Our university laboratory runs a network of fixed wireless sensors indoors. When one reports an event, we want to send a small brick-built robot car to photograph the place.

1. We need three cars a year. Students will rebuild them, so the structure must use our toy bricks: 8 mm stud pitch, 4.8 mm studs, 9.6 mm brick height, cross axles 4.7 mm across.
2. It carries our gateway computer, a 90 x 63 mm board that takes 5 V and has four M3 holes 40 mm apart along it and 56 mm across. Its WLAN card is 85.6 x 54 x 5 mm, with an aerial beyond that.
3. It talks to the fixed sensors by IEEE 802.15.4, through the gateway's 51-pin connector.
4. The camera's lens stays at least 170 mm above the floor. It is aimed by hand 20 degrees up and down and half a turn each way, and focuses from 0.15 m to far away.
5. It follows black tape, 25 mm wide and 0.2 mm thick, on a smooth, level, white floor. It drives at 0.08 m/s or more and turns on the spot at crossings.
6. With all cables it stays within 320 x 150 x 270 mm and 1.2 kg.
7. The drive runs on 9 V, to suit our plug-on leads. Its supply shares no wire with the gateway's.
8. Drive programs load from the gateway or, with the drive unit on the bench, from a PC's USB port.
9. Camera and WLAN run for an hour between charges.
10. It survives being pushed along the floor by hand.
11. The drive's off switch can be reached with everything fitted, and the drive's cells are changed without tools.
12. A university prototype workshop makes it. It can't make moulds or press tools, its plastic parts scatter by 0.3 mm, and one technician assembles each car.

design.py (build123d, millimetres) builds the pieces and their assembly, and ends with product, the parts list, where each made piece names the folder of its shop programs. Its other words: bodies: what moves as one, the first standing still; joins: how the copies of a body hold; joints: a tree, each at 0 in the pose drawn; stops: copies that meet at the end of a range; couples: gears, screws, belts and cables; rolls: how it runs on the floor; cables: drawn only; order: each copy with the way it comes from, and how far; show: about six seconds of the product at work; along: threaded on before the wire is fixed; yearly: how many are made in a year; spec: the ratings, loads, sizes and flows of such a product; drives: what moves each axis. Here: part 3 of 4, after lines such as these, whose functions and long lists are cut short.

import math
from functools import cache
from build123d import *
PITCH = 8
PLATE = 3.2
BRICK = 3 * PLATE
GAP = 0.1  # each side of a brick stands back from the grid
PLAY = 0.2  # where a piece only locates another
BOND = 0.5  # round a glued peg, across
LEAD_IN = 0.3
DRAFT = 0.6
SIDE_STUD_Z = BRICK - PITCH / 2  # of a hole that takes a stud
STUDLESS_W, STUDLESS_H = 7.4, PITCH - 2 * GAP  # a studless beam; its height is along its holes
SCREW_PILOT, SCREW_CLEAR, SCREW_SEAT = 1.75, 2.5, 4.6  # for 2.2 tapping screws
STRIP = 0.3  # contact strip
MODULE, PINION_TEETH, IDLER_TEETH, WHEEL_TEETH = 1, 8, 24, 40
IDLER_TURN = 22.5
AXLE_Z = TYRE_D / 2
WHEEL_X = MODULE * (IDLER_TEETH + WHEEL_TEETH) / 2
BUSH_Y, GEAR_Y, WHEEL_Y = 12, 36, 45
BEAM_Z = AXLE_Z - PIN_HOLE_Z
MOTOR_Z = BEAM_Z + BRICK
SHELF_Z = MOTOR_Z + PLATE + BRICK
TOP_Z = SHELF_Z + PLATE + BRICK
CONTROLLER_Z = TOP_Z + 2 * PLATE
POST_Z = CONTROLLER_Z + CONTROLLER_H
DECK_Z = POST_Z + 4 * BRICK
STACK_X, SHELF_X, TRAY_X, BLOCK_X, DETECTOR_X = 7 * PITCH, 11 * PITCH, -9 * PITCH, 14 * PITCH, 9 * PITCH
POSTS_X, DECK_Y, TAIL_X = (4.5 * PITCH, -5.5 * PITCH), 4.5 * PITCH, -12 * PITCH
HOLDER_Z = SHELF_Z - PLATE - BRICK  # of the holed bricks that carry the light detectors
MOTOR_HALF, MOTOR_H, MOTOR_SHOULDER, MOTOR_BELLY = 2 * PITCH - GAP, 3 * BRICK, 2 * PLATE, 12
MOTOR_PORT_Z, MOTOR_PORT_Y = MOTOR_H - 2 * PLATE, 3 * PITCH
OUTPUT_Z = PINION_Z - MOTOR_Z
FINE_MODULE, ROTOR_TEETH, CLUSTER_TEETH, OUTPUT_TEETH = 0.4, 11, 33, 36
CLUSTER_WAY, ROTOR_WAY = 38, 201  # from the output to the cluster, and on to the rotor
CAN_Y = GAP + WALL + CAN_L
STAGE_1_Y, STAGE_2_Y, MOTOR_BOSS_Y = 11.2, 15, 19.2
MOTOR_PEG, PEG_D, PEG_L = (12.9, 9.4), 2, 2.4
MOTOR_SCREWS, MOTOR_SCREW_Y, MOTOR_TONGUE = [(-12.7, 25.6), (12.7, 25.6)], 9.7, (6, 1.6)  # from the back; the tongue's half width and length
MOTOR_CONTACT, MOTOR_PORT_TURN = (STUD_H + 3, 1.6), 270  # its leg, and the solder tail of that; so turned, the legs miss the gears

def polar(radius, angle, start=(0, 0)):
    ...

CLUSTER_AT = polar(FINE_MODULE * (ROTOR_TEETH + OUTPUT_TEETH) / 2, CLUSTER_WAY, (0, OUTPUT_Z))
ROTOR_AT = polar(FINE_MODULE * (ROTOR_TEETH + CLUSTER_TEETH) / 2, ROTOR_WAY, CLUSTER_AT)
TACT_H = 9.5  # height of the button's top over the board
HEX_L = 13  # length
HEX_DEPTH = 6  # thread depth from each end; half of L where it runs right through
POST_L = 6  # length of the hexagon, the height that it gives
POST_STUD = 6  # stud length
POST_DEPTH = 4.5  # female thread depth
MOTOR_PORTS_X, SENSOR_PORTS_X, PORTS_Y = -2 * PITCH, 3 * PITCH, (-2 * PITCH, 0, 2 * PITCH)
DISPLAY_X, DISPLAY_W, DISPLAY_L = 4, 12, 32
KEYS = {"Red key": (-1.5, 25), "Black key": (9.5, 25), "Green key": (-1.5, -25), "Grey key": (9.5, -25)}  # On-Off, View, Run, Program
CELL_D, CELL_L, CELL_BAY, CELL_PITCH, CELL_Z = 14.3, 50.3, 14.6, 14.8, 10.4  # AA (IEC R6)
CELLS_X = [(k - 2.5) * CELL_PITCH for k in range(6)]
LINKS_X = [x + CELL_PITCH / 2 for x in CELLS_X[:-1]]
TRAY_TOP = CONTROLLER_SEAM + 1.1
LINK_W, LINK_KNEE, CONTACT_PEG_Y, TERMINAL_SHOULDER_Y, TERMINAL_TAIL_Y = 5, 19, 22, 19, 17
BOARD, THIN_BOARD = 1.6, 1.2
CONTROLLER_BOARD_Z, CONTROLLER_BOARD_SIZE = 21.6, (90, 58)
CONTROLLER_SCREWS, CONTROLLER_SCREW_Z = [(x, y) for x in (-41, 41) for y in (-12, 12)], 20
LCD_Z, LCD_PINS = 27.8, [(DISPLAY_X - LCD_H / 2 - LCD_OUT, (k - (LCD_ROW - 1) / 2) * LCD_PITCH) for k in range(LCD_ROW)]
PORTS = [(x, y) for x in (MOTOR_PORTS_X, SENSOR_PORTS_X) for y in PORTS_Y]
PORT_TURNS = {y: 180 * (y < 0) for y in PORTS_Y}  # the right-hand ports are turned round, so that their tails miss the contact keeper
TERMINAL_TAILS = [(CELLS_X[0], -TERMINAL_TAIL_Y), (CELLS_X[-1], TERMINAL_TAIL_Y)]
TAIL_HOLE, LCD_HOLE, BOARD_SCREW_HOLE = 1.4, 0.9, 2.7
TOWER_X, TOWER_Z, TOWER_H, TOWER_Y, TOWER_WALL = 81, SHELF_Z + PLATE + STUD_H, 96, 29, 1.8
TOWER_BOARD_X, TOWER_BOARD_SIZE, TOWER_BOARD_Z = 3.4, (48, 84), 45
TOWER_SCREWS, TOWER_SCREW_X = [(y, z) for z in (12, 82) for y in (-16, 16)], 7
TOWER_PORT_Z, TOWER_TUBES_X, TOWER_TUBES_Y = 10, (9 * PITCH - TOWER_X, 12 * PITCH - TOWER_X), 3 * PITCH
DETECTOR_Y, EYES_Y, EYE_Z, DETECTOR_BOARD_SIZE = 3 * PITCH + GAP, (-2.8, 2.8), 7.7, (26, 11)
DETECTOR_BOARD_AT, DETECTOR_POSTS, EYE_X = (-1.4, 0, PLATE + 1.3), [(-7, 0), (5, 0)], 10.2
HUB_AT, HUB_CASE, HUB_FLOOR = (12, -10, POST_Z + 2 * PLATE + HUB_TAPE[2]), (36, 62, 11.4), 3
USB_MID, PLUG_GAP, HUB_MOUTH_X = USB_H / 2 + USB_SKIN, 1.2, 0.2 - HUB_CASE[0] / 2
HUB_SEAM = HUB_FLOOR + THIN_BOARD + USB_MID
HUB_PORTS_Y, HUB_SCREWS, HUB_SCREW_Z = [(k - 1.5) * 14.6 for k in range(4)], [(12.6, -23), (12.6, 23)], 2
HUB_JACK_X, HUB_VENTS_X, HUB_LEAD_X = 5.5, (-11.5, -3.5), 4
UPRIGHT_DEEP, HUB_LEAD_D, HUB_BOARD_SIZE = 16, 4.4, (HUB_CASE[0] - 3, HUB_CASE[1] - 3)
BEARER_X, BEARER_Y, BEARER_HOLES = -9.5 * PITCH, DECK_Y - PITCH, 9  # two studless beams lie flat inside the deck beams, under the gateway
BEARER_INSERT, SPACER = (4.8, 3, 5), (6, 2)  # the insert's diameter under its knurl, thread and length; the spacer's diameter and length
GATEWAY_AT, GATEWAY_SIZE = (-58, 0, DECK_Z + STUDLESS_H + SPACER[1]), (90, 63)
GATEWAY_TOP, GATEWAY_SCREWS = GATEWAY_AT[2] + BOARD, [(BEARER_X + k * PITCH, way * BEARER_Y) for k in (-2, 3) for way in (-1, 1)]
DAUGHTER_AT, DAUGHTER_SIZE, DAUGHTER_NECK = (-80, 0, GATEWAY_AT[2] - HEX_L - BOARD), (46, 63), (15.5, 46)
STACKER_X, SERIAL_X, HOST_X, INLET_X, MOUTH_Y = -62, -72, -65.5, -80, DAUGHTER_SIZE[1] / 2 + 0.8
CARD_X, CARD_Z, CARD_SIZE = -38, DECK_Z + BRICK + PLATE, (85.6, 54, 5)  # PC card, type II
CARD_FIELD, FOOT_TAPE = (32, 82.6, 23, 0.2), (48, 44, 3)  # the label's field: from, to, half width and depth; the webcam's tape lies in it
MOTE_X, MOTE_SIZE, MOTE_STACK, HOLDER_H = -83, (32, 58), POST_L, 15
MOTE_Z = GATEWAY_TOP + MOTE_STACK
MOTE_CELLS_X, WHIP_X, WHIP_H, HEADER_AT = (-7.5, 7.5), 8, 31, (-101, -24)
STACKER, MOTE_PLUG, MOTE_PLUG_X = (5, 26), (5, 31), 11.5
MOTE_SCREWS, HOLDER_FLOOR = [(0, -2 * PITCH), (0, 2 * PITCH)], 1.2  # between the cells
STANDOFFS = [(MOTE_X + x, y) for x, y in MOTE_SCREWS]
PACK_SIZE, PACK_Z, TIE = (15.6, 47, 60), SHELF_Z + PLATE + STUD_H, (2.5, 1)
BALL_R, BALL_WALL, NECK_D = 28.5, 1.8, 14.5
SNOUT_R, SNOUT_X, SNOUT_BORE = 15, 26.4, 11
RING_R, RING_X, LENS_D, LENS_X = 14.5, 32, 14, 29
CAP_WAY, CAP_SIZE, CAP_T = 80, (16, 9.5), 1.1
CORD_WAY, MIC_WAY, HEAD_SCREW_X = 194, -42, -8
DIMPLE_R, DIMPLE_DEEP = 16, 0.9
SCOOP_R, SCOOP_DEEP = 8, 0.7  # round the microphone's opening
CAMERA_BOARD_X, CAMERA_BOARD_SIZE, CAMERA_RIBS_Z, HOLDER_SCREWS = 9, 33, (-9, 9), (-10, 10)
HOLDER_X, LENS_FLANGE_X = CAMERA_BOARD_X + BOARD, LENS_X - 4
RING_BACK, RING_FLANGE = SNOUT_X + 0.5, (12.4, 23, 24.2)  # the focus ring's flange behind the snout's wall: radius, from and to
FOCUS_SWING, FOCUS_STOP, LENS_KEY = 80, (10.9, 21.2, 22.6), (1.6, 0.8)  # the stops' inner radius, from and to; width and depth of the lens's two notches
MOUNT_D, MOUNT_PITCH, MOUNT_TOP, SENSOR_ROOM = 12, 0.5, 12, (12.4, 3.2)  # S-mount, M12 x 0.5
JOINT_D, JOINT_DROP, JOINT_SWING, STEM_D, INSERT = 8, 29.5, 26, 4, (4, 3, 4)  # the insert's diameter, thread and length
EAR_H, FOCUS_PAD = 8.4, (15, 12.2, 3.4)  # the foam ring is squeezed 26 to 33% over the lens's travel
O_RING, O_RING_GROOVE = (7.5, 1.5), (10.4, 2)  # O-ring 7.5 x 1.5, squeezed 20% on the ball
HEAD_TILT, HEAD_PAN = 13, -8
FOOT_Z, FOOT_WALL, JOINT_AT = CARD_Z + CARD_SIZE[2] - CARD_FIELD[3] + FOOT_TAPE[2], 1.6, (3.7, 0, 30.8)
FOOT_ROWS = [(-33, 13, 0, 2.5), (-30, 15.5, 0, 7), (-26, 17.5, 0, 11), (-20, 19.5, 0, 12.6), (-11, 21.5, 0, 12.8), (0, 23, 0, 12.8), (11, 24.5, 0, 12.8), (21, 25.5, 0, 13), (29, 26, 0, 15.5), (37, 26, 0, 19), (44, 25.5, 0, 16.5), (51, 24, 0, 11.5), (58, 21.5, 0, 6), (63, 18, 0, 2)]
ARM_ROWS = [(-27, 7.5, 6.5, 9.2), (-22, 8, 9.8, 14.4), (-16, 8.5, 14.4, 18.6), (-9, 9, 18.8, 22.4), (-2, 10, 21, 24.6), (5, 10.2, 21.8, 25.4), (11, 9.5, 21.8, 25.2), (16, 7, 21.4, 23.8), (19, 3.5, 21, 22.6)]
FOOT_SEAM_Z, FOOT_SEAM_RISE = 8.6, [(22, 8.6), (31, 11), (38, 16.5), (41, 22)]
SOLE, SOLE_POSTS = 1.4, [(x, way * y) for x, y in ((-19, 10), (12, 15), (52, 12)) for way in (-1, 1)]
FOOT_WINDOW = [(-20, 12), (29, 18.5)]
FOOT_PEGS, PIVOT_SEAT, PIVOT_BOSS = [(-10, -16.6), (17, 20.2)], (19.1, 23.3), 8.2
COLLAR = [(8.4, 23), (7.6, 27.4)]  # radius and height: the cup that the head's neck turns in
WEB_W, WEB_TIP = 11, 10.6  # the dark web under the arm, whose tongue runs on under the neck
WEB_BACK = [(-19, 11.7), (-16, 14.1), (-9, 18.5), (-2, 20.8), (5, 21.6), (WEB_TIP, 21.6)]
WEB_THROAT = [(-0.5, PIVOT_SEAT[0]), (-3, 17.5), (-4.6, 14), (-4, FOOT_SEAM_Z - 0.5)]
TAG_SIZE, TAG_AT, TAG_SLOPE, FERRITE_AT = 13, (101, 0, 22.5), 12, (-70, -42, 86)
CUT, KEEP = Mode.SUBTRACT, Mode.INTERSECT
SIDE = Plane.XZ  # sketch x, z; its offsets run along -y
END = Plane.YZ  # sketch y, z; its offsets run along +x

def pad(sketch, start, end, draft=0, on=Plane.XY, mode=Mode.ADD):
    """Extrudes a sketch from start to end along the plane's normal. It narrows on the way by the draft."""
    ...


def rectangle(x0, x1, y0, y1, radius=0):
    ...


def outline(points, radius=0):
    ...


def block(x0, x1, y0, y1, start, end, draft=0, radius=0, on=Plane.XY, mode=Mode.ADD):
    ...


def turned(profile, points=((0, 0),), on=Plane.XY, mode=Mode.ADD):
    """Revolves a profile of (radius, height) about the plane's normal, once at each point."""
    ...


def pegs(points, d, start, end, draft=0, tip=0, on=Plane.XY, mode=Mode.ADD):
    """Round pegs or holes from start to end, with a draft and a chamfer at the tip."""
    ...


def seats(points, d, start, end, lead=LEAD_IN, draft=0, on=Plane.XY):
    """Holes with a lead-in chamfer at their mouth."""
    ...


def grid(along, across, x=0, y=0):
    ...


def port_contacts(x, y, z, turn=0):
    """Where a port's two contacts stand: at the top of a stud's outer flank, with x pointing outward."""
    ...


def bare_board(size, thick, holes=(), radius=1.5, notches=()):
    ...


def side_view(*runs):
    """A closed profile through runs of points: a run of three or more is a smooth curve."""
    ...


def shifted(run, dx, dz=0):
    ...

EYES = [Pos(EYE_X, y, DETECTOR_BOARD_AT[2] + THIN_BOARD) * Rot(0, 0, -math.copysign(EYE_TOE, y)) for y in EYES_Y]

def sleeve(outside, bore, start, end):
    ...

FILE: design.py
# ================================================================ webcam head
HEAD_HOLES = [(CAP_WAY, 4.1), (CORD_WAY, 5), (MIC_WAY, 3.6)]


def toward(angle):
    """The plane whose normal points from the head's centre at that angle above the lens axis."""
    way = polar(1, angle)
    return Plane((0, 0, 0), x_dir=(0, 1, 0), z_dir=(way[0], 0, way[1]))


def head_hull(way, less=0):
    """The ball with its snout, about x."""
    r = BALL_R - less
    root, lip = polar(r, 38), (SNOUT_X - less, SNOUT_R - less)
    with BuildPart() as hull:
        with BuildSketch(Plane.XY.rotated((90 + 90 * way, 0, 0))):
            with BuildLine():
                ThreePointArc((-r, 0), (0, r), root)
                Polyline(root, lip, (lip[0] + 0.5, 0), (-r, 0))
            make_face()
        revolve(axis=Axis.X)
    return hull.part


def stem_room(deep=NECK_D):
    """The cone in the neck that lets the stud's stem swing, and stops it."""
    top = STEM_D / 2 / math.cos(math.radians(JOINT_SWING))
    return [(0, -JOINT_DROP), (top, -JOINT_DROP), (top + deep * math.tan(math.radians(JOINT_SWING)), -JOINT_DROP - deep), (0, -JOINT_DROP - deep)]


def focus_stop(middle, outer):
    """A stop of the focus ring seen along the lens, out to that radius. The ring's lug and the shells' ribs are equally wide, and leave it its swing."""
    half = (90 - FOCUS_SWING) / 2
    return outline([polar(r, middle + way * half) for r, way in ((FOCUS_STOP[0], -1), (outer, -1), (outer, 1), (FOCUS_STOP[0], 1))])


def head_shell(way):
    """The right (-1) or left (1) half: a post for the screw, ribs for the board, a stop for the focus ring and half the neck's socket."""
    with BuildPart() as room:
        add(head_hull(way, BALL_WALL))
        pegs([(HEAD_SCREW_X, 0)], 7.2 if way < 0 else 6, 0, -way * BALL_R, -DRAFT, on=SIDE, mode=CUT)
        for z in CAMERA_RIBS_Z:
            block(CAMERA_BOARD_X - 2.5, CAMERA_BOARD_X + BOARD + 2.5, z - 0.6, z + 0.6, -way * (CAMERA_BOARD_SIZE / 2 - 3.5), -way * BALL_R, -DRAFT, on=SIDE, mode=CUT)
            block(CAMERA_BOARD_X - PLAY / 2, CAMERA_BOARD_X + BOARD + PLAY / 2, z - 1, z + 1, -way * (CAMERA_BOARD_SIZE / 2 - 4), -way * (CAMERA_BOARD_SIZE / 2 - 1), on=SIDE)
        pad(focus_stop(90 - 90 * way, BALL_R), *FOCUS_STOP[1:], on=END, mode=CUT)
    with BuildPart() as shell:
        add(head_hull(way))
        with BuildSketch(Plane.XZ):  # the neck ends in a ball about the joint
            with BuildLine():
                Polyline((0, -JOINT_DROP - NECK_D / 2), (0, 4 - BALL_R), (NECK_D / 2, 4 - BALL_R), (NECK_D / 2, -JOINT_DROP))
                RadiusArc((NECK_D / 2, -JOINT_DROP), (0, -JOINT_DROP - NECK_D / 2), NECK_D / 2)
            make_face()
        revolve(axis=Axis.Z)
        add(room.part, mode=CUT)
        with BuildSketch(Plane.XZ):  # the ball's socket, with the friction ring's groove
            with Locations((0, -JOINT_DROP)):
                Circle((JOINT_D + PLAY) / 2)
                Rectangle(*O_RING_GROOVE)
            split(bisect_by=Plane.YZ)
        revolve(axis=Axis.Z, mode=CUT)
        turned(stem_room(), mode=CUT)
        pegs([(0, 0)], 2 * SNOUT_BORE, RING_FLANGE[1], SNOUT_X + 1, on=END, mode=CUT)
        for angle, d in HEAD_HOLES:
            pegs([(0, 0)], d, BALL_R - 4, BALL_R + 3, on=toward(angle), mode=CUT)
        pegs([polar(BALL_R + SCOOP_R - SCOOP_DEEP, MIC_WAY - 3)], 2 * SCOOP_R, 0, -way * SNOUT_R, -1, on=SIDE, mode=CUT)
        with Locations((0, way * (BALL_R + DIMPLE_R - DIMPLE_DEEP), 0)):
            Sphere(DIMPLE_R, mode=CUT)
        block(-2 * BALL_R, 2 * BALL_R, 0, way * 2 * BALL_R, -2 * BALL_R, 2 * BALL_R, mode=KEEP)
        post = [(HEAD_SCREW_X, 0)]
        if way < 0:
            pegs(post, SCREW_SEAT, 3, BALL_R, -0.5, on=SIDE, mode=CUT)
            pegs(post, SCREW_CLEAR, 0, 3, on=SIDE, mode=CUT)
            seats(post, 4.5, 0, 1.1, lead=0.2, on=SIDE)
        else:
            pegs(post, 4.5 - PLAY, 0, 0.9, on=SIDE)
            seats(post, SCREW_PILOT, 0.9, -8.5, lead=0.2, draft=DRAFT, on=SIDE)
            pegs(post, 3.4, -10, -BALL_R, -DRAFT, on=SIDE, mode=CUT)
    return shell.part


@cache
def make_right_shell():
    return head_shell(-1)


@cache
def make_left_shell():
    return head_shell(1)


@cache
def make_head_cap():
    """The dark oval on the crown, about z, with the peg that the shells grip."""
    with BuildPart() as cap:
        Sphere(BALL_R + CAP_T, rotation=(0, 90, 0))
        with BuildSketch(Plane.XY.offset(BALL_R / 2)):
            Ellipse(*CAP_SIZE[::-1])
        extrude(amount=BALL_R, mode=KEEP)
        Sphere(BALL_R, rotation=(0, 90, 0), mode=CUT)
        pegs([(0, 0)], 4, BALL_R + 0.5, BALL_R - 2.4, tip=LEAD_IN)
        pegs([(0, 0)], 7, BALL_R + 0.5, BALL_R + CAP_T + 0.3, tip=0.4)
    return cap.part


@cache
def make_focus_ring():
    """Captive: its neck turns in the snout and its flange lies behind the snout's wall. It is glued to the lens at any angle, and a lug meets the shells' stops."""
    grip, neck, mouth, (flange, rear, front) = (LENS_D + BOND) / 2, SNOUT_BORE - 0.3, LENS_FLANGE_X + 0.6, RING_FLANGE
    with BuildPart() as ring:
        with BuildSketch(Plane.XZ):
            with BuildLine():
                Polyline(
                    (RING_R - 2.4, RING_X), (RING_R - 3.6, RING_X), (5, LENS_X + 1.4), (4.4, LENS_X + 1), (4.4, LENS_X), (grip, LENS_X), (grip, mouth + LEAD_IN), (grip + LEAD_IN, mouth),
                    (neck - 1.4, mouth), (neck - 1.4, rear), (flange, rear), (flange, front), (neck, front), (neck, RING_BACK), (RING_R, RING_BACK), (RING_R - 0.1, RING_X - 2.4))
                RadiusArc((RING_R - 0.1, RING_X - 2.4), (RING_R - 2.4, RING_X), -2.5)
            make_face()
        revolve(axis=Axis.Z)
        pad(focus_stop(90, flange - GAP), rear, FOCUS_STOP[1])
    return ring.part


@cache
def make_lens():
    """A board lens with the S-mount thread, M12 x 0.5."""
    with BuildPart() as lens:
        turned([(0, HOLDER_X + 7), (MOUNT_D / 2, HOLDER_X + 7), (MOUNT_D / 2, LENS_FLANGE_X), (LENS_D / 2, LENS_FLANGE_X), (LENS_D / 2, LENS_X), (3.5, LENS_X), (3, LENS_X - 0.8), (0, LENS_X - 0.3)])
        (wide, deep), rim = LENS_KEY, LENS_D / 2
        for way in (-1, 1):  # the notches, which the focus ring's glue fills
            block(way * (rim - deep), way * (rim + 0.5), -wide / 2, wide / 2, LENS_FLANGE_X, LENS_X, mode=CUT)
    return lens.part


@cache
def make_lens_holder():
    ears, room = [(0, at) for at in HOLDER_SCREWS], SENSOR_ROOM[0] / 2
    with BuildPart() as holder:
        block(-7.6, 7.6, -7.6, 7.6, 0, 4.6, 1, radius=1)
        pegs([(0, 0)], MOUNT_D + 2.6, 4.6, MOUNT_TOP, DRAFT)
        pegs(ears, 5.4, 0, EAR_H, 1)
        block(-1.9, 1.9, *HOLDER_SCREWS, 0, EAR_H, 1)
        block(-room, room, -room, room, 0, SENSOR_ROOM[1], DRAFT, mode=CUT)
        pegs([(0, 0)], MOUNT_D, SENSOR_ROOM[1], MOUNT_TOP, mode=CUT)
        seats(ears, SCREW_PILOT, 0, EAR_H, lead=0.2, draft=DRAFT)
    return holder.part


def camera_notches():
    half = CAMERA_BOARD_SIZE / 2
    return [rectangle(way * (half - 1.05), way * (half + 1), z - 0.8, z + 0.8) for way in (-1, 1) for z in CAMERA_RIBS_Z]


@cache
def make_camera_board():
    return bare_board((CAMERA_BOARD_SIZE,) * 2, BOARD, [([(0, at) for at in HOLDER_SCREWS], BOARD_SCREW_HOLE)], radius=4, notches=camera_notches())


@cache
def make_cord_bush():
    """The strain relief that is moulded on the camera's cable; its groove lies in the shells' wall."""
    inside = BALL_R - BALL_WALL - 0.3
    with BuildPart() as bush:
        turned([(1.8, inside - 1.2), (3.4, inside - 1.2), (3.4, inside), (2.5, inside), (2.5, BALL_R), (3.6, BALL_R), (2.4, BALL_R + 3.5), (1.8, BALL_R + 3.5)])
    return bush.part


@cache
def make_ball_stud():
    """z = 0 is the ball's centre. A key in the threaded end draws its shoulder onto the insert."""
    shoulder = PIVOT_SEAT[1] - JOINT_AT[2]
    with BuildPart() as stud:
        Sphere(JOINT_D / 2)
        pegs([(0, 0)], STEM_D, 0, shoulder)
        pegs([(0, 0)], INSERT[1], shoulder, shoulder - INSERT[2], tip=LEAD_IN)
        with BuildSketch(Plane.XY.offset(shoulder - INSERT[2])):
            RegularPolygon(0.75, 6, major_radius=False)
        extrude(amount=1.5, mode=CUT)
    return stud.part


@cache
def make_insert():
    return sleeve(*INSERT[:2], 0, -INSERT[2])


@cache
def make_focus_pad():
    """At its free length, so it reaches into the lens's flange and the holder, which squeeze it."""
    (outer, inner, long), front = FOCUS_PAD, LENS_FLANGE_X + 0.4
    with BuildPart() as ring:
        pegs([(0, 0)], outer, front - long, front)
        pegs([(0, 0)], inner, front - long, front, mode=CUT)
    return ring.part


@cache
def make_friction_ring():
    with BuildPart() as ring:
        Torus(sum(O_RING) / 2, O_RING[1] / 2)
    return ring.part


# ================================================================ webcam foot
def hull(rows, full=5):
    """A smooth body along x with a flat underside, lofted through rows of (x, half width, bottom, top)."""
    with BuildPart() as body:
        for x, half, bottom, top in rows:
            turns = [math.radians(a) for a in (0, 3, 12, 28, 45, 62, 78, 90)]
            side = [((1 - 0.04 * math.sin(t) ** (2 / full)) * half * max(math.cos(t), 0) ** (2 / full) if k < 7 else 0, bottom + (top - bottom) * math.sin(t) ** (2 / full)) for k, t in enumerate(turns)]
            points = side + [(-y, z) for y, z in side[-2::-1]]
            with BuildSketch(END.offset(x)):
                with BuildLine():
                    add(Edge.make_spline([Vector(*p) for p in points], parameters=list(range(len(points)))))
                    Line(points[-1], points[0])
                make_face()
        loft()
    return body.part


def above_seam(drop=0):
    """What lies above the seam between the foot's base and its rim."""
    rise = shifted(FOOT_SEAM_RISE, drop * 0.6, -drop)
    with BuildPart() as zone:
        with BuildSketch(Plane.XZ):
            with BuildLine():
                Spline(*rise, tangents=[(1, 0), (1, 2.5)])
                Polyline(rise[-1], (rise[-1][0], 40), (-40, 40), (-40, rise[0][1]), rise[0])
            make_face()
        extrude(amount=40, both=True)
    return zone.part


def foot_room(wall):
    """The base's hollow: its outside, narrowed and lowered."""
    with BuildPart() as room:
        add(hull([(x, half - 1.1 * wall, bottom - 1.25 * wall, top - 1.25 * wall) for x, half, bottom, top in FOOT_ROWS]))
        block(FOOT_ROWS[0][0] + 1.4 * wall, FOOT_ROWS[-1][0] - 1.4 * wall, -30, 30, -3, 25, 3, mode=KEEP)
        add(above_seam(wall), mode=CUT)
    return room.part


@cache
def make_foot_base():
    with BuildPart() as room:
        add(foot_room(FOOT_WALL))
        pegs(SOLE_POSTS, 5, SOLE, FOOT_SEAM_RISE[-1][1], mode=CUT)  # the posts that the sole lies on
    with BuildPart() as base:
        add(hull(FOOT_ROWS))
        add(above_seam(), mode=CUT)
        add(room.part, mode=CUT)
        with BuildPart():  # the web that props the arm; its tongue hides the pivot's boss
            pad(side_view(WEB_BACK, [(WEB_TIP, PIVOT_SEAT[0])], WEB_THROAT, [(WEB_BACK[0][0], WEB_THROAT[-1][1])]), -WEB_W / 2, WEB_W / 2, on=SIDE)
            block(-25, WEB_TIP - GAP, GAP - WEB_W / 2, WEB_W / 2 - GAP, 0, JOINT_AT[2], radius=3, mode=KEEP)
            pegs([JOINT_AT[:2]], PIVOT_BOSS + BOND, PIVOT_SEAT[0] - 1, JOINT_AT[2], mode=CUT)
        seats(FOOT_PEGS, PEG_D + 0.4 + BOND, FOOT_SEAM_Z, FOOT_SEAM_Z - FOOT_WALL, lead=0.2)
    return base.part


@cache
def make_foot_sole():
    """Lies in the base's rim, on its posts, and gives the tape its face."""
    with BuildPart() as sole:
        add(foot_room(FOOT_WALL + PLAY))
        block(-40, 70, -30, 30, 0, SOLE, mode=KEEP)
    return sole.part


def foot_window():
    """The opening in the rim, which the arm spans; it narrows upward."""
    (rear, narrow), (front, wide) = FOOT_WINDOW
    with BuildPart() as window:
        for z, less in ((FOOT_SEAM_Z - 1, 0), (COLLAR[0][1] + 1, 0.8)):
            half = [(rear + less, narrow - less), (front - less, wide - less)]
            with BuildSketch(Plane.XY.offset(z)):
                add(outline(half + [(x, -y) for x, y in half[::-1]], 3))
        loft()
    return window.part

@cache
def make_foot_rim():
    pivot = [JOINT_AT[:2]]
    with BuildPart() as rim:
        add(hull(FOOT_ROWS))
        add(foot_window(), mode=CUT)
        add(hull(ARM_ROWS, 4))
        add(above_seam(), mode=KEEP)
        pegs(pivot, PIVOT_BOSS, PIVOT_SEAT[1], PIVOT_SEAT[0], 1)
        turned([(0, COLLAR[0][1]), *COLLAR, (0, COLLAR[1][1])], pivot)
        with Locations(JOINT_AT):
            Sphere(NECK_D / 2 + 0.2, mode=CUT)
        pegs(pivot, STEM_D + 0.4, JOINT_AT[2], PIVOT_SEAT[1], 1, mode=CUT)
        seats(pivot, INSERT[0], PIVOT_SEAT[1], PIVOT_SEAT[0], lead=0.15)
        pegs(FOOT_PEGS, PEG_D + 0.4, FOOT_SEAM_Z, FOOT_SEAM_Z - FOOT_WALL - 0.6, tip=LEAD_IN)
    return rim.part


# ================================================================ where every copy stands
def both(y):
    return -y, y


X, Y = 0, 90  # an element's length runs along x or along y
LANES = [y for _, y in grid(1, 4)]

# name: studs across, studs along, height, colour, kind, grams
ELEMENTS = {
    "Grey plate 1x6": (1, 6, PLATE, "grey", "plate", 1.06),
    "Grey plate 1x8": (1, 8, PLATE, "grey", "plate", 1.4),
    "Grey plate 2x4": (2, 4, PLATE, "grey", "plate", 1.2),
    "Grey plate 2x6": (2, 6, PLATE, "grey", "plate", 1.8),
    "Green plate 2x6": (2, 6, PLATE, "green", "plate", 1.8),
    "Grey plate 2x8": (2, 8, PLATE, "grey", "plate with holes", 2.3),
    "Green plate 2x8": (2, 8, PLATE, "green", "plate with holes", 2.3),
    "Black plate 2x8": (2, 8, PLATE, "black", "plate with holes", 2.3),
    "Grey plate 2x10": (2, 10, PLATE, "grey", "plate", 3),
    "Tile 1x8": (1, 8, PLATE, "grey", "tile", 1.1),
    "Brick 1x2": (1, 2, BRICK, "black", "brick", 0.8),
    "Brick 2x2": (2, 2, BRICK, "black", "brick", 1.3),
    "Brick 2x4": (2, 4, BRICK, "black", "brick", 2.4),
    "Holed brick": (1, 2, BRICK, "black", "brick with two holes", 0.85),
    "Beam 1x4": (1, 4, BRICK, "black", "beam with holes", 1.5),
    "Beam 1x8": (1, 8, BRICK, "black", "beam with holes", 3),
    "Beam 1x10": (1, 10, BRICK, "black", "beam with holes", 3.8),
    "Beam 1x16": (1, 16, BRICK, "black", "beam with holes", 6),
    "Studless beam": (1, BEARER_HOLES, STUDLESS_H, "black", "studless beam", 2.8),
}

# stage of the build: [(element, x, y, z of its underside, direction)], in the order of laying
BRICKWORK = {
    "chassis": [
        *[("Beam 1x16", 0, y, BEAM_Z, X) for y in (*both(3.5 * PITCH), *both(2.5 * PITCH))],
        *[("Grey plate 2x8", x, 0, MOTOR_Z, Y) for x in both(STACK_X)],
        *[("Brick 2x4", x, y, MOTOR_Z + PLATE, Y) for x in both(STACK_X) for y in both(2 * PITCH)],
        *[("Grey plate 1x8", x, 0, SHELF_Z, Y) for x in both(STACK_X - PITCH / 2)],
        *[("Green plate 2x8", SHELF_X, 2 * y, SHELF_Z, X) for y in LANES],
        *[("Grey plate 2x4", TRAY_X, 2 * y, SHELF_Z, X) for y in LANES],
        *[("Brick 2x4", x, y, SHELF_Z + PLATE, Y) for x in both(STACK_X) for y in both(2 * PITCH)],
        ("Beam 1x8", TRAY_X - 1.5 * PITCH, 0, SHELF_Z + PLATE, Y),
        *[("Brick 1x2", TRAY_X, y, SHELF_Z + PLATE, X) for y in both(3.5 * PITCH)],
    ],
    "underside": [*[("Grey plate 2x8", x, 0, BEAM_Z - PLATE, Y) for x in both(STACK_X)], ("Black plate 2x8", DETECTOR_X, 0, SHELF_Z - PLATE, Y)],
    "holders": [("Holed brick", DETECTOR_X, y, HOLDER_Z, X) for y in both(3.5 * PITCH)],
    "top": [
        *[("Grey plate 2x6", x, y, TOP_Z, X) for x in both(5 * PITCH) for y in both(3 * PITCH)],
        *[("Grey plate 2x4", x, 0, TOP_Z, Y) for x in both(STACK_X)],
        ("Grey plate 2x4", 0, 0, TOP_Z + PLATE, X),  # ties the motors together
        *[("Green plate 2x6", x, 0, TOP_Z + PLATE, Y) for x in both(5 * PITCH)],
        *[("Beam 1x8", STACK_X + x, 0, TOP_Z + PLATE, Y) for x in both(PITCH / 2)],
    ],
    "stop block": [
        *[("Brick 2x2", BLOCK_X, y, SHELF_Z + PLATE + k * BRICK, X) for k in range(2) for y in both(3 * PITCH)],
        *[("Black plate 2x8", BLOCK_X, 0, SHELF_Z + 2 * BRICK + k * PLATE, Y) for k in (1, 2)],  # they bridge the tower's plug
        *[("Tile 1x8", BLOCK_X + x, 0, SHELF_Z + 3 * BRICK, Y) for x in both(PITCH / 2)],
    ],
    "hub seat": [("Grey plate 2x8", 0, 0, POST_Z, X), *[("Tile 1x8", 0, y, POST_Z + PLATE, X) for y in both(PITCH / 2)]],
    "posts": [
        *[("Brick 1x2", POSTS_X[0], y, POST_Z + k * BRICK, Y) for k in range(3) for _, y in grid(1, 5)[::2]],
        *[("Beam 1x4", POSTS_X[1], 0, POST_Z + k * BRICK, Y) for k in range(2)],
        ("Brick 2x4", POSTS_X[1] - PITCH / 2, 0, POST_Z + 2 * BRICK, Y),
        ("Beam 1x10", POSTS_X[0], 0, DECK_Z - BRICK, Y),
    ],
    "deck": [
        ("Grey plate 2x10", TAIL_X - 2 * PITCH, 0, DECK_Z - PLATE, Y),
        ("Beam 1x8", TAIL_X - 2.5 * PITCH, 0, DECK_Z, Y),
        *[("Beam 1x4", TAIL_X - PITCH, y, DECK_Z, X) for y in both(DECK_Y)],
    ],
    "deck plates": [("Grey plate 1x6", TAIL_X + 2 * PITCH, y, DECK_Z - PLATE, X) for y in both(DECK_Y)],
    "deck beams": [("Beam 1x16", -3 * PITCH, y, DECK_Z, X) for y in both(DECK_Y)],
    "under deck": [
        *[("Brick 2x2", TAIL_X, y, DECK_Z - PLATE - k * BRICK, X) for k in (1, 2) for y in both(4 * PITCH)],
        *[("Beam 1x10", POSTS_X[1] - k * PITCH, 0, DECK_Z - BRICK, Y) for k in range(2)],
    ],
    "bearers": [("Studless beam", BEARER_X, y, DECK_Z, X) for y in both(BEARER_Y)],
    "card rest": [("Beam 1x8", POSTS_X[0], 0, DECK_Z, Y), ("Tile 1x8", POSTS_X[0], 0, DECK_Z + BRICK, Y)],
}
LAID = [(stage, *row) for stage, rows in BRICKWORK.items() for row in rows]
PLACES = {name: [Pos(x, y, z) * Rot(0, 0, way) for _, kind, x, y, z, way in LAID if kind == name] for name in ELEMENTS}

SIDES = {"right": Rot(0, 0, 180), "left": Rot(0, 0, 0)}  # the right side is the left one turned round
MOTORS = [side * Pos(0, 0, MOTOR_Z) for side in SIDES.values()]


def shaft(x, y, z, angle=0):
    """Lays a piece's z along +y, its x turned up by the angle."""
    along = polar(1, angle)
    return Plane((x, y, z), x_dir=(along[0], 0, along[1]), z_dir=(0, 1, 0)).location


def meshed(angle, count, way, other):
    """The angle of a wheel of `other` teeth that lies in direction `way` from its mate."""
    return way + 180 - 180 / other + (way - angle) * count / other


def at_wheels(y):
    return [side * shaft(x, y, AXLE_Z, 0 if x > 0 else 90) for side in SIDES.values() for x in both(WHEEL_X)]


def at_idlers(y):
    return [side * shaft(0, y, AXLE_Z, IDLER_TURN) for side in SIDES.values()]


def in_motors(at, y, angle=0):
    return [motor * shaft(at[0], y, at[1], angle) for motor in MOTORS]


CLUSTER_TURN = meshed(0, OUTPUT_TEETH, CLUSTER_WAY, ROTOR_TEETH)
ROTOR_TURN = meshed(CLUSTER_TURN, CLUSTER_TEETH, ROTOR_WAY, ROTOR_TEETH)
PLACES |= {
    "Wheel axle": at_wheels(3.5 * PITCH),
    "Idler axle": at_idlers(3 * PITCH),
    "Bush": at_wheels(BUSH_Y) + at_idlers(BUSH_Y),
    "Wheel gear": at_wheels(GEAR_Y),
    "Idler gear": at_idlers(GEAR_Y),
    "Wheel hub": at_wheels(WHEEL_Y),
    "Tyre": at_wheels(WHEEL_Y),
    "Pinion": in_motors((0, OUTPUT_Z), GEAR_Y),
    "Output axle": in_motors((0, OUTPUT_Z), 3.5 * PITCH),
    "Output gear": in_motors((0, OUTPUT_Z), STAGE_2_Y),
    "Cluster gear": in_motors(CLUSTER_AT, STAGE_1_Y, CLUSTER_TURN),
    "Cluster pin": in_motors(CLUSTER_AT, CAN_Y + 0.2),
    "Rotor pinion": in_motors(ROTOR_AT, STAGE_1_Y, ROTOR_TURN),
    "Rotor": in_motors(ROTOR_AT, CAN_Y, ROTOR_TURN),
    "Motor can": in_motors(ROTOR_AT, CAN_Y),
    "Motor back": MOTORS,
    "Motor front": MOTORS,
    "Motor contact": [motor * place for motor in MOTORS for place in port_contacts(0, MOTOR_PORT_Y, MOTOR_PORT_Z, MOTOR_PORT_TURN)],
}

FLIP = Rot(180, 0, 0)
CONTROLLER = Pos(0, 0, CONTROLLER_Z)
CONTROLLER_BOARD_TOP = CONTROLLER * Pos(0, 0, CONTROLLER_BOARD_Z + BOARD)
DISPLAY_PARTS = ("Display glass", "Display pins", "Display digits")
USED_PORTS = [(x, y) for x, y in PORTS if y]  # A and C drive the motors, 1 and 3 read the detectors
LEAD_ENDS = [motor * Pos(0, MOTOR_PORT_Y, MOTOR_PORT_Z) for motor in MOTORS] + [Pos(x, y, POST_Z) * Rot(0, 0, 180 * (y < 0)) for x, y in USED_PORTS]
TOWER = Pos(TOWER_X, 0, TOWER_Z)
TOWER_PORT = TOWER * Pos(TOWER_BOARD_X + BOARD + UPRIGHT_DEEP, 0, TOWER_PORT_Z - USB_MID)
DETECTOR_Z = HOLDER_Z + SIDE_STUD_Z - 1.5 * PITCH
DETECTORS = [Plane((DETECTOR_X, way * (DETECTOR_Y - PLATE - BRICK), DETECTOR_Z), x_dir=(0, 0, -1), z_dir=(0, way, 0)).location for way in (-1, 1)]
HUB = Pos(*HUB_AT)
HUB_PORTS = [HUB * Pos(HUB_MOUTH_X, y, HUB_FLOOR + THIN_BOARD) * Rot(0, 0, 180) for y in HUB_PORTS_Y]
HOST_PORT, INLET, SERIAL_PORT = [Pos(x, way * MOUTH_Y, DAUGHTER_AT[2]) * Rot(0, 0, way * 90) * FLIP for x, way in ((HOST_X, -1), (INLET_X, -1), (SERIAL_X, 1))]
HOLDER = Pos(MOTE_X, 0, MOTE_Z + BOARD)
FOOT = Pos(0, 0, FOOT_Z)
JOINT = FOOT * Pos(*JOINT_AT)
HEAD = JOINT * Rot(0, 0, HEAD_PAN) * Rot(0, -HEAD_TILT, 0) * Pos(0, 0, JOINT_DROP)
FACING_BACK = Plane((0, 0, 0), x_dir=(0, -1, 0), z_dir=(-1, 0, 0)).location
HOLDER_AXIS_Z = CELL_D / 2 + 1

PLACES |= {
    "Lead end": LEAD_ENDS,
    "Lead contact": [end * Rot(0, 0, turn) for end in LEAD_ENDS for turn in (0, 180)],
    "Controller top": [CONTROLLER],
    "Nose window": [CONTROLLER],
    "Display window": [CONTROLLER],
    **{name: [CONTROLLER * Pos(DISPLAY_X, 0, LCD_Z) * Rot(0, 0, -90)] for name in DISPLAY_PARTS},
    "Cell tray": [CONTROLLER],
    "Cell lid": [CONTROLLER],
    "Controller board": [CONTROLLER * Pos(0, 0, CONTROLLER_BOARD_Z)],
    "Motor port": [Pos(MOTOR_PORTS_X, y, POST_Z) * Rot(0, 0, turn) for y, turn in PORT_TURNS.items()],
    "Sensor port": [Pos(SENSOR_PORTS_X, y, POST_Z) * Rot(0, 0, turn) for y, turn in PORT_TURNS.items()],
    "Port contact": [place for x, y in PORTS for place in port_contacts(x, y, POST_Z, PORT_TURNS[y])],
    **{name: [CONTROLLER_BOARD_TOP * Pos(x, y, TACT_H)] for name, (x, y) in KEYS.items()},
    "Key switch": [CONTROLLER_BOARD_TOP * Pos(x, y) for x, y in KEYS.values()],
    "Switch button": [CONTROLLER_BOARD_TOP * Pos(x, y) for x, y in KEYS.values()],
    "Cell link": [CONTROLLER * Pos(x, 0, TRAY_TOP) for x in LINKS_X],
    "Cell terminal": [CONTROLLER * Pos(x, 0, TRAY_TOP) * Rot(0, 0, 180 * (y < 0)) for x, y in TERMINAL_TAILS],
    "Contact keeper": [CONTROLLER * Pos(0, y, TRAY_TOP + STRIP) for y in both(CONTACT_PEG_Y)],
    "Cell": [CONTROLLER * shaft(x, -CELL_L / 2, CELL_Z) for x in CELLS_X] + [HOLDER * Rot(0, 0, turn) * shaft(MOTE_CELLS_X[1], -CELL_L / 2, HOLDER_AXIS_Z) for turn in (0, 180)],
    "Case screw": [CONTROLLER * Pos(x, y, CONTROLLER_SCREW_Z) * FLIP for x, y in CONTROLLER_SCREWS] + [TOWER * END.location * Pos(y, z, TOWER_SCREW_X) for y, z in TOWER_SCREWS] + [HEAD * SIDE.location * Pos(HEAD_SCREW_X, 0, 3)]
    + [HEAD * Pos(CAMERA_BOARD_X, 0, z) * FACING_BACK for z in HOLDER_SCREWS] + [motor * SIDE.location * Pos(*at, -MOTOR_SCREW_Y) for motor in MOTORS for at in MOTOR_SCREWS],
    "Tower front": [TOWER],
    "Tower back": [TOWER],
    "Tower window": [TOWER],
    "Tower board": [TOWER * Pos(TOWER_BOARD_X + BOARD, 0, TOWER_BOARD_Z) * FACING_BACK],
    "Tower socket": [TOWER_PORT],
    "Tower plug": [TOWER_PORT],
    "Cable tag": [Pos(*TAG_AT) * Rot(0, TAG_SLOPE, 0)],
    "Detector case": DETECTORS,
    "Detector base": DETECTORS,
    "Lead stop": DETECTORS,
    "Detector board": [place * Pos(*DETECTOR_BOARD_AT) for place in DETECTORS],
    "Red diode": [place * EYES[0] for place in DETECTORS],
    "Phototransistor": [place * EYES[1] for place in DETECTORS],
    "Hub base": [HUB],
    "Hub cover": [HUB],
    "Hub screw": [HUB * Pos(x, y, HUB_SCREW_Z) * FLIP for x, y in HUB_SCREWS],
    "Hub bush": [HUB * shaft(HUB_LEAD_X, HUB_CASE[1] / 2, HUB_SEAM)],
    "Hub board": [HUB * Pos(0, 0, HUB_FLOOR)],
    "USB socket": [*HUB_PORTS, HOST_PORT],
    "DC socket": [HUB * Pos(HUB_JACK_X, 0.2 - HUB_CASE[1] / 2, HUB_FLOOR + THIN_BOARD) * Rot(0, 0, -90), INLET],
    "Black USB plug": [HUB_PORTS[0], HOST_PORT],
    "Grey USB plug": [HUB_PORTS[1]],
    "DC plug": [INLET],
    "Foam tape": [Pos(HUB_AT[0], 0, HUB_AT[2])],
    "Foot tape": [FOOT * Pos(CARD_X + (CARD_FIELD[0] + CARD_FIELD[1]) / 2, 0, 0)],
    "Bearer insert": [Pos(x, y, DECK_Z + STUDLESS_H) for x, y in GATEWAY_SCREWS],
    "Spacer": [Pos(x, y, DECK_Z + STUDLESS_H) for x, y in GATEWAY_SCREWS],
    "Gateway screw": [Pos(x, y, GATEWAY_TOP) for x, y in GATEWAY_SCREWS],
    "Gateway board": [Pos(*GATEWAY_AT)],
    **{name: [Pos(0, 0, GATEWAY_TOP)] for name in ("Gateway chips", "Gateway capacitors", "Gateway metal", "Card slot", "Slot contacts")},
    "Daughter board": [Pos(*DAUGHTER_AT)],
    "Serial socket": [SERIAL_PORT],
    "Standoff": [Pos(x, y, DAUGHTER_AT[2] + BOARD) for x, y in STANDOFFS],
    "Mote post": [Pos(x, y, GATEWAY_TOP) for x, y in STANDOFFS],
    "Board screw": [Pos(x, y, DAUGHTER_AT[2]) * FLIP for x, y in STANDOFFS] + [HOLDER * Pos(x, y, HOLDER_FLOOR) for x, y in MOTE_SCREWS],
    "Stacking socket": [Pos(STACKER_X, 0, DAUGHTER_AT[2] + BOARD)],
    "Stacking plug": [Pos(STACKER_X, 0, GATEWAY_AT[2])],
    "Flash slot": [Pos(0, 0, GATEWAY_AT[2])],
    "Battery header": [Pos(*HEADER_AT, GATEWAY_TOP)],
    "WLAN card": [Pos(CARD_X, 0, CARD_Z)],
    "Card aerial": [Pos(CARD_X + CARD_SIZE[0], 0, CARD_Z)],
    "Mote socket": [Pos(MOTE_X + MOTE_PLUG_X, 0, GATEWAY_TOP)],
    "Mote plug": [Pos(MOTE_X + MOTE_PLUG_X, 0, MOTE_Z)],
    "Mote board": [Pos(MOTE_X, 0, MOTE_Z)],
    "Mote cell holder": [HOLDER],
    "Holder contacts": [HOLDER],
    "Whip aerial": [Pos(MOTE_X + WHIP_X, MOTE_SIZE[1] / 2, MOTE_Z)],
    "Power pack": [Pos(TRAY_X, 0, PACK_Z)],
    "Pack tie": [Pos(TRAY_X, 0, SHELF_Z)],
    "Ferrite sleeve": [Pos(*FERRITE_AT) * END.location],
    "Foot base": [FOOT],
    "Foot sole": [FOOT],
    "Foot rim": [FOOT],
    "Ball stud": [JOINT],
    "Insert": [FOOT * Pos(*JOINT_AT[:2], PIVOT_SEAT[1])],
    "Friction ring": [HEAD * Pos(0, 0, -JOINT_DROP)],
    "Right shell": [HEAD],
    "Left shell": [HEAD],
    "Head cap": [HEAD * toward(CAP_WAY).location],
    "Cord bush": [HEAD * toward(CORD_WAY).location],
    "Camera board": [HEAD * END.offset(CAMERA_BOARD_X).location],
    "Lens holder": [HEAD * END.offset(HOLDER_X).location],
    "Focus pad": [HEAD * END.location],
    "Lens": [HEAD * END.location],
    "Focus ring": [HEAD * END.location],
}


# ================================================================ pieces
BLACK, GREY, DARK, GREEN, YELLOW = "#17181a plastic", "#a5aaa8 plastic", "#686c68 plastic", "#1f9a48 plastic", "#f2cd1e plastic"
SILVER, NAVY, SMOKE, SOLDER_MASK = "#c4cbd0 paint", "#26364f plastic", "#2a2b30 plastic", "#1c5e38 plastic"
COLOURS = {"black": BLACK, "grey": GREY, "green": GREEN}
MOTOR = "flat brushed DC motor 24.4 x 8.5, 2 mm shaft with a flat, 9 V, 3450 rpm, stall 8 mN m at 0.35 A, with thermistor"
SWITCH = "tactile switch 6 x 6 x 9.5, surface mount, 1.6 N"
DISPLAY = "segment LCD glass 4 digits, 12 pins at 2, 36 x 20"
CARD = "WLAN PC card type II, IEEE 802.11b, 3.3 V 0.35 A"
GATEWAY = "single-board computer 90 x 63 (Stargate class), 400 MHz, 64 MB, with PC card and CompactFlash slots, 51-pin mote connector and a 2 x 10 header for power, USB host and serial lines, 5 V 1 A"
CELL_HOLDER = "battery holder 2 x AA, 58 x 32 x 15, solder tags and two fixing holes, 3 V"
LEAD = "9 V twin lead with 2 x 2 contact bricks, 1 A"
USB_PLUG = "USB type A plug, moulded on its cable, 5 V 2 A"


def made(folder, material, finish, **more):
    return {"folder": folder, "material": material, "finish": finish, **more}


def bought(name, material, finish, grams, **more):
    return {"bought": name, "material": material, "finish": finish, "grams": grams, **more}


def thread(male, d, pitch, start, end):
    return {"male": male, "d": d, "pitch": pitch, "from": [0, 0, start], "to": [0, 0, end]}


PIECES = {
    **{name: bought(f"brick-system {kind} {across} x {along}, 8 mm pitch, {colour}", "ABS", COLOURS[colour], grams) for name, (across, along, _, colour, kind, grams) in ELEMENTS.items()},
    "Wheel axle": bought("brick-system cross axle, 5 studs long", "acetal (POM)", BLACK, 0.72),
    "Idler axle": bought("brick-system cross axle, 4 studs long", "acetal (POM)", BLACK, 0.58),
    "Output axle": bought("brick-system cross axle, 3 studs long", "acetal (POM)", BLACK, 0.43),
    "Bush": bought("brick-system axle collar with a cross bore", "acetal (POM)", GREY, 0.25),
    "Wheel gear": made("gear_40", "PA12", GREY),
    "Idler gear": made("gear_24", "PA12", GREY),
    "Pinion": made("gear_8", "PA12", GREY),
    "Wheel hub": made("wheel_hub", "PA12", YELLOW),
    "Tyre": bought("brick-system block-tread tyre 43 x 11", "rubber", "black rubber", 13),
    "Motor back": made("motor_back", "PA12", GREY),
    "Motor front": made("motor_front", "PA12", GREY),
    "Output gear": made("output_gear", "resin", "white plastic"),
    "Cluster gear": made("cluster_gear", "resin", "white plastic"),
    "Rotor pinion": bought("motor pinion, module 0.4, 11 teeth, bore 2 with a flat", "acetal (POM)", "white plastic", 0.06),
    "Motor contact": made("motor_contact", "brass C260", "nickel"),
    "Cluster pin": {"bought": "ISO2338 1.5x16"},
    "Motor can": bought(MOTOR, "steel", "zinc steel", 17),
    "Rotor": bought(MOTOR, "steel", "steel", 0.3),
    "Lead end": bought(LEAD, "ABS", BLACK, 1.6),
    "Lead contact": bought(LEAD, "phosphor bronze", "nickel", 0.22, flexible=True),
    "Controller top": made("controller_top", "PA12", YELLOW),
    "Cell tray": made("cell_tray", "PA12", GREEN),
    "Cell lid": made("cell_lid", "PA12", DARK),
    "Nose window": made("nose_window", "resin", SMOKE),
    "Display window": made("display_window", "resin", "clear"),
    "Motor port": made("port", "PA12", BLACK),
    "Sensor port": made("port", "PA12", DARK),
    "Port contact": made("port_contact", "brass C260", "nickel"),
    "Cell link": made("cell_link", "phosphor bronze", "nickel", flexible=True),
    "Cell terminal": made("cell_terminal", "phosphor bronze", "nickel", flexible=True),
    "Contact keeper": made("contact_keeper", "PA12", GREEN),
    **{name: made("key", "PA12", name.split()[0].lower() + " plastic") for name in KEYS},
    "Controller board": made("controller_board", "FR4", SOLDER_MASK),
    "Key switch": bought(SWITCH, "PA6", BLACK, 0.25),
    "Switch button": bought(SWITCH, "POM", GREY, 0.088),
    "Display glass": bought(DISPLAY, "glass", "grey glass", 4.6),
    "Display pins": bought(DISPLAY, "tinned bronze", "tin", 0.42),
    "Display digits": bought(DISPLAY, "polariser film", BLACK, 0.0041),
    "Cell": {"bought": "CELL AA", "grams": 23},  # alkaline
    "Case screw": {"bought": "TAPPING 2.2x9.5"},
    "Tower front": made("tower_front", "PA12", "#3c3e3f plastic"),
    "Tower back": made("tower_back", "PA12", DARK),
    "Tower window": made("tower_window", "resin", SMOKE),
    "Tower board": made("tower_board", "FR4", SOLDER_MASK),
    "Tower socket": bought("USB type A socket, upright, through-hole (Molex 105057), 1.5 A", "steel", "nickel", 2),
    "Tower plug": bought(USB_PLUG, "PVC", "#b4bcc0 plastic", 6),
    "Cable tag": bought("self-adhesive cable flag 14 x 14", "PET", "white plastic", 0.08),
    "Detector case": made("detector_case", "PA12", "#2458a8 plastic"),
    "Detector base": made("detector_base", "PA12", "#2458a8 plastic"),
    "Lead stop": bought("strain relief stop, moulded on a twin lead", "PVC", BLACK, 0.015),
    "Detector board": made("detector_board", "FR4", SOLDER_MASK),
    "Red diode": bought("red light-emitting diode, 3 mm, 2 V 20 mA, formed leads", "epoxy", "red plastic", 0.08),
    "Phototransistor": bought("phototransistor SFH309, 3 mm, formed leads", "epoxy", "clear", 0.08),
    "Hub base": made("hub_base", "PA12", "#c4cbd0 plastic"),
    "Hub cover": made("hub_cover", "PA12", "#c4cbd0 plastic"),
    "Hub screw": {"bought": "TAPPING 2.2x6.5"},
    "Hub bush": bought("short strain relief sleeve, moulded on a 3.5 mm cable", "PVC", "#c9d2d2 plastic", 0.08),
    "Hub board": made("hub_board", "FR4", SOLDER_MASK),
    "USB socket": bought("USB type A socket, right angle, without flange, surface-mount pins and through-hole shell legs, 1.5 A", "steel", "nickel", 1.8),
    "DC socket": bought("DC barrel socket 4.0 x 1.7, for boards, 2.5 A", "PBT", BLACK, 0.9),
    "Black USB plug": bought(USB_PLUG, "PVC", BLACK, 4),
    "Grey USB plug": bought(USB_PLUG, "PVC", "#b4bcc0 plastic", 4),
    "DC plug": bought("DC barrel plug 4.0 x 1.7, moulded on its cable, 2.5 A", "PVC", BLACK, 1.6),
    "Foam tape": bought("double-sided foam tape 34 x 15 x 1.7", "foam", "#b4bcc0 plastic", 0.2),
    "Foot tape": bought("double-sided foam tape 48 x 44 x 3", "foam", "white plastic", 1.3),
    "Bearer insert": bought("knurled heat-set insert M3 x 5, 5.2 over the knurl, for a 4.8 hole, brass", "brass", "brass", 0.45, threads=[thread(False, 3, 0.5, 0, -BEARER_INSERT[2])]),
    "Spacer": bought("round spacer M3 x 2, bore 3.2, outside 6, nylon", "PA6", "white plastic", 0.05),
    "Gateway screw": {"bought": "ISO7045 M3x8"},
    "Gateway board": bought(GATEWAY, "FR4", SOLDER_MASK, 22),
    "Gateway chips": bought(GATEWAY, "epoxy", BLACK, 2),
    "Gateway capacitors": bought(GATEWAY, "ceramic", "#b08a48 plastic", 1),
    "Gateway metal": bought(GATEWAY, "steel", "tin", 0.8),
    "Daughter board": made("daughter_board", "FR4", SOLDER_MASK),
    "Mote board": made("mote_board", "FR4", SOLDER_MASK),
    "Serial socket": bought("D-sub connector, 9 pins, right angle, for boards, with two board locks", "steel", "nickel", 7),
    "Standoff": bought("hexagon standoff M3 x 13, female-female, 5.5 across flats, brass", "brass", "brass", 2.3, threads=[thread(False, 3, 0.5, 0, HEX_DEPTH), thread(False, 3, 0.5, HEX_L, HEX_L - HEX_DEPTH)]),
    "Mote post": bought("male-female hexagon standoff M3 x 6 + 6, 5.5 across flats, brass", "brass", "brass", 1.41, threads=[thread(True, 3, 0.5, -0.75, -POST_STUD), thread(False, 3, 0.5, POST_L, POST_L - POST_DEPTH)]),
    "Board screw": {"bought": "ISO7045 M3x6"},
    "Stacking socket": bought("board stacking socket 2 x 10, 2.54 mm pitch, 8.5 mm high, 3 A", "PBT", BLACK, 1.5),
    "Stacking plug": bought(GATEWAY, "PBT", BLACK, 1.4),
    "Card slot": bought(GATEWAY, "PBT", BLACK, 7),
    "Slot contacts": bought(GATEWAY, "phosphor bronze", "tin", 0.9),
    "Flash slot": bought(GATEWAY, "PBT", BLACK, 4),
    "Battery header": bought(GATEWAY, "PA6", "white plastic", 0.3),
    "WLAN card": bought(CARD, "stainless steel", "stainless steel", 34),
    "Card aerial": bought(CARD, "ABS", SMOKE, 7),
    "Mote socket": bought(GATEWAY, "PA6", "white plastic", 0.6),
    "Mote plug": bought("mezzanine plug, 51 pins, 1 mm pitch", "PA6", "white plastic", 0.8),
    "Mote cell holder": bought(CELL_HOLDER, "PP", BLACK, 9),
    "Holder contacts": bought(CELL_HOLDER, "spring steel", "nickel", 0.7, flexible=True),
    "Whip aerial": bought("quarter-wave whip aerial 2.4 GHz on a right-angle MMCX connector", "brass", BLACK, 1),
    "Power pack": bought("lithium-ion battery pack 5 V 2 A, 2500 mAh, with protection board, thermistor and switch", "lithium-ion cell in a plastic case", BLACK, 80),
    "Pack tie": bought("releasable cable tie 2.5 x 300", "PA6", BLACK, 0.7, flexible=True),
    "Ferrite sleeve": bought("moulded ferrite sleeve 9 x 18 for a 3.5 mm cable", "ferrite", "#c9d2d2 plastic", 3),
    "Foot base": made("foot_base", "PA12", NAVY),
    "Foot sole": made("foot_sole", "PA12", NAVY),
    "Foot rim": made("foot_rim", "PA12", SILVER),
    "Insert": {"bought": "INSERT M3x4"},
    "Ball stud": bought("ball stud 8, neck 4, M3 x 4 with a locking patch", "steel", "nickel", 2.6, threads=[thread(True, 3, 0.5, PIVOT_SEAT[1] - JOINT_AT[2], PIVOT_SEAT[1] - JOINT_AT[2] - INSERT[2])]),
    "Friction ring": {"bought": "ORING 7.5x1.5"},
    "Right shell": made("right_shell", "PA12", SILVER),
    "Left shell": made("left_shell", "PA12", SILVER),
    "Head cap": made("head_cap", "PA12", "#1c2436 plastic"),
    "Focus ring": made("focus_ring", "PA12", "#1c2436 plastic"),
    "Cord bush": bought("strain relief sleeve, moulded on a 3.5 mm cable", "PVC", BLACK, 0.15),
    "Camera board": made("camera_board", "FR4", SOLDER_MASK),
    "Lens holder": bought("board lens holder M12 x 0.5, for two tapping screws 20 apart", "ABS", BLACK, 1.2, threads=[thread(False, MOUNT_D, MOUNT_PITCH, MOUNT_TOP, SENSOR_ROOM[1])]),
    "Focus pad": bought("foam ring 15 x 12.2 x 3.4", "foam", BLACK, 0.04),
    "Lens": bought("board camera lens, M12 x 0.5, f 4.5 mm", "glass", BLACK, 3, threads=[thread(True, MOUNT_D, MOUNT_PITCH, HOLDER_X + 7, LENS_FLANGE_X)]),
}


# ================================================================ joins, joints and the order of assembly
UP, DOWN, FRONT, REAR, LEFT, RIGHT = (0, 0, 1), (0, 0, -1), (1, 0, 0), (-1, 0, 0), (0, 1, 0), (0, -1, 0)
JOINS, JOINTS, COUPLES, DRIVES, WHEELS, BODIES = [], [], [], [], [], {"frame": []}


def copies(name, *numbers):
    return [f"{name}-{k}" for k in numbers or range(1, len(PLACES[name]) + 1)]


def join(how, first, *others):
    JOINS.extend([first, other, how] for other in others)


def put(names, way=UP, travel=15):
    return {"put": [names] if isinstance(names, str) else names, "from": list(way), "travel": travel}


def group(name, first, *steps, way=UP, travel=15):
    """Builds a unit aside, on its first piece, and puts it in."""
    return [{"group": name, "steps": [{"put": [first] if isinstance(first, str) else first}, *steps]}, put("@" + name, way, travel)]


def lead_end(k):
    return [f"Lead end-{k}", *copies("Lead contact", 2 * k - 1, 2 * k)]


def hinge(name, members, place):
    BODIES[name] = members
    JOINTS.append({"name": name, "type": "hinge", "on": "frame", "moves": name, "at": list(place.position), "axis": list(LEFT)})


def mesh(follows, drive, follower, follower_teeth, driver, driver_teeth):
    COUPLES.append({"follows": follows, "drive": drive, "ratio": -driver_teeth / follower_teeth, "between": [follower, driver]})


def brickwork():
    """Each element's copy name, stage, stud positions, underside and top."""
    rows = []
    for k, (stage, kind, x, y, z, way) in enumerate(LAID):
        across, along, high = ELEMENTS[kind][:3]
        number = sum(row[1] == kind for row in LAID[: k + 1])
        rows.append((f"{kind}-{number}", stage, set(grid(*((along, across) if way == X else (across, along)), x, y)), z, z + high))
    return rows


BUILT = brickwork()


def under(points, z):
    return [name for name, _, cells, _, top in BUILT if abs(top - z) < 0.01 and cells & set(points)]


def over(points, z):
    return [name for name, _, cells, bottom, _ in BUILT if abs(bottom - z) < 0.01 and cells & set(points)]


def stage(name):
    return [row[0] for row in BUILT if row[1] == name]


def lay(name, way=UP):
    return [put(copy, way) for copy in stage(name)]


for element_copy, _, element_cells, element_z, _ in BUILT:
    join("press", element_copy, *under(element_cells, element_z))

# The drives: rotor 11 : 33, cluster 11 : 36, then pinion 8 : idler 24 : wheel gears 40; 49 : 1 in all.
# Each motor drives both wheels of its side; it is listed at the front one
MOTOR_STEPS, WHEEL_STEPS, DETECTOR_STEPS = [], [], []

for k, side in enumerate(SIDES, 1):
    out, back = (RIGHT, LEFT) if side == "right" else (LEFT, RIGHT)
    front_case, back_case, contacts = f"Motor front-{k}", f"Motor back-{k}", copies("Motor contact", 2 * k - 1, 2 * k)
    join("press", front_case, f"Cluster pin-{k}", f"Lead end-{k}", *contacts, *under(grid(2, 2, y=out[1] * MOTOR_PORT_Y), MOTOR_Z))
    join("press", back_case, f"Motor can-{k}", *over(grid(2, 2), MOTOR_Z + MOTOR_H))
    join("press", f"Rotor-{k}", f"Rotor pinion-{k}")
    join("press", f"Output axle-{k}", f"Output gear-{k}", f"Pinion-{k}")
    join("press", f"Idler axle-{k}", f"Idler gear-{k}", f"Bush-{4 + k}")
    hinge(f"{side} rotor", [f"Rotor-{k}", f"Rotor pinion-{k}"], PLACES["Rotor"][k - 1])
    hinge(f"{side} cluster", [f"Cluster gear-{k}"], PLACES["Cluster gear"][k - 1])
    hinge(f"{side} output", [f"Output axle-{k}", f"Output gear-{k}", f"Pinion-{k}"], PLACES["Pinion"][k - 1])
    hinge(f"{side} idler", [f"Idler axle-{k}", f"Idler gear-{k}", f"Bush-{4 + k}"], PLACES["Idler gear"][k - 1])
    MOTOR_STEPS += group(
        f"{side} motor", front_case, put(contacts), put(f"Cluster pin-{k}", back),
        *group(f"{side} output shaft", f"Output axle-{k}", put(f"Output gear-{k}", back), way=back, travel=30), put(f"Cluster gear-{k}", back),
        *group(f"{side} can", [f"Motor can-{k}", f"Rotor-{k}"], put(f"Rotor pinion-{k}", out), way=back), put(back_case, back),
        put(copies("Case screw", 10 + 2 * k, 11 + 2 * k), back, 25), put(f"Pinion-{k}", out), put(lead_end(k)), travel=30)
    WHEEL_STEPS += [put(f"Idler axle-{k}", out, 30), put(f"Bush-{4 + k}", back, 8), put(f"Idler gear-{k}", out)]
    for i in (2 * k - 1, 2 * k):
        leading = PLACES["Tyre"][i - 1].position.X > 0
        wheel, gear = f"{side} {'front' if leading else 'rear'} wheel", f"Wheel gear-{i}"
        hinge(wheel, [f"{name}-{i}" for name in ("Wheel axle", "Bush", "Wheel gear", "Wheel hub", "Tyre")], PLACES["Tyre"][i - 1])
        join("press", f"Wheel axle-{i}", f"Bush-{i}", gear, f"Wheel hub-{i}")
        join("press", f"Wheel hub-{i}", f"Tyre-{i}")
        WHEELS.append([wheel, f"Tyre-{i}"])
        WHEEL_STEPS += [put(f"Wheel axle-{i}", out, 40), put(f"Bush-{i}", back, 8), put(gear, out, 20), *group(wheel, f"Wheel hub-{i}", put(f"Tyre-{i}", out), way=out)]
        if leading:
            mesh(f"{side} idler", wheel, f"Idler gear-{k}", IDLER_TEETH, gear, WHEEL_TEETH)
            DRIVES.append({"joint": wheel, "by": [f"Motor can-{k}", f"Rotor-{k}"], "rated": 0.09, "peak": 0.27, "speed": 420})
        else:
            mesh(wheel, f"{side} idler", gear, WHEEL_TEETH, f"Idler gear-{k}", IDLER_TEETH)
    mesh(f"{side} output", f"{side} idler", f"Pinion-{k}", PINION_TEETH, f"Idler gear-{k}", IDLER_TEETH)
    mesh(f"{side} cluster", f"{side} output", f"Cluster gear-{k}", ROTOR_TEETH, f"Output gear-{k}", OUTPUT_TEETH)
    mesh(f"{side} rotor", f"{side} cluster", f"Rotor pinion-{k}", ROTOR_TEETH, f"Cluster gear-{k}", CLUSTER_TEETH)
    eyes = [f"Red diode-{k}", f"Phototransistor-{k}"]
    join("solder", f"Detector board-{k}", *eyes)
    join("snap", f"Detector case-{k}", f"Detector base-{k}")
    join("press", f"Detector case-{k}", f"Holed brick-{k}")
    DETECTOR_STEPS += group(f"{side} detector", f"Detector base-{k}", put(f"Lead stop-{k}", out), *group(f"{side} detector circuit", f"Detector board-{k}", put(eyes, out), way=out),
                            put(f"Detector case-{k}", out), put(f"Holed brick-{k}", out), way=DOWN, travel=36)

# The programmable brick. The gateway starts its programs by infrared. The hub lies over the display and the Run and Program keys,
# and lifts off with its seat to free them; On-Off is reached from the left.
PORT_COPIES = copies("Motor port") + copies("Sensor port")
for k, port_copy in enumerate(PORT_COPIES, 1):
    join("press", port_copy, *copies("Port contact", 2 * k - 1, 2 * k))
for k, used in enumerate(USED_PORTS, 3):
    join("press", PORT_COPIES[PORTS.index(used)], f"Lead end-{k}")
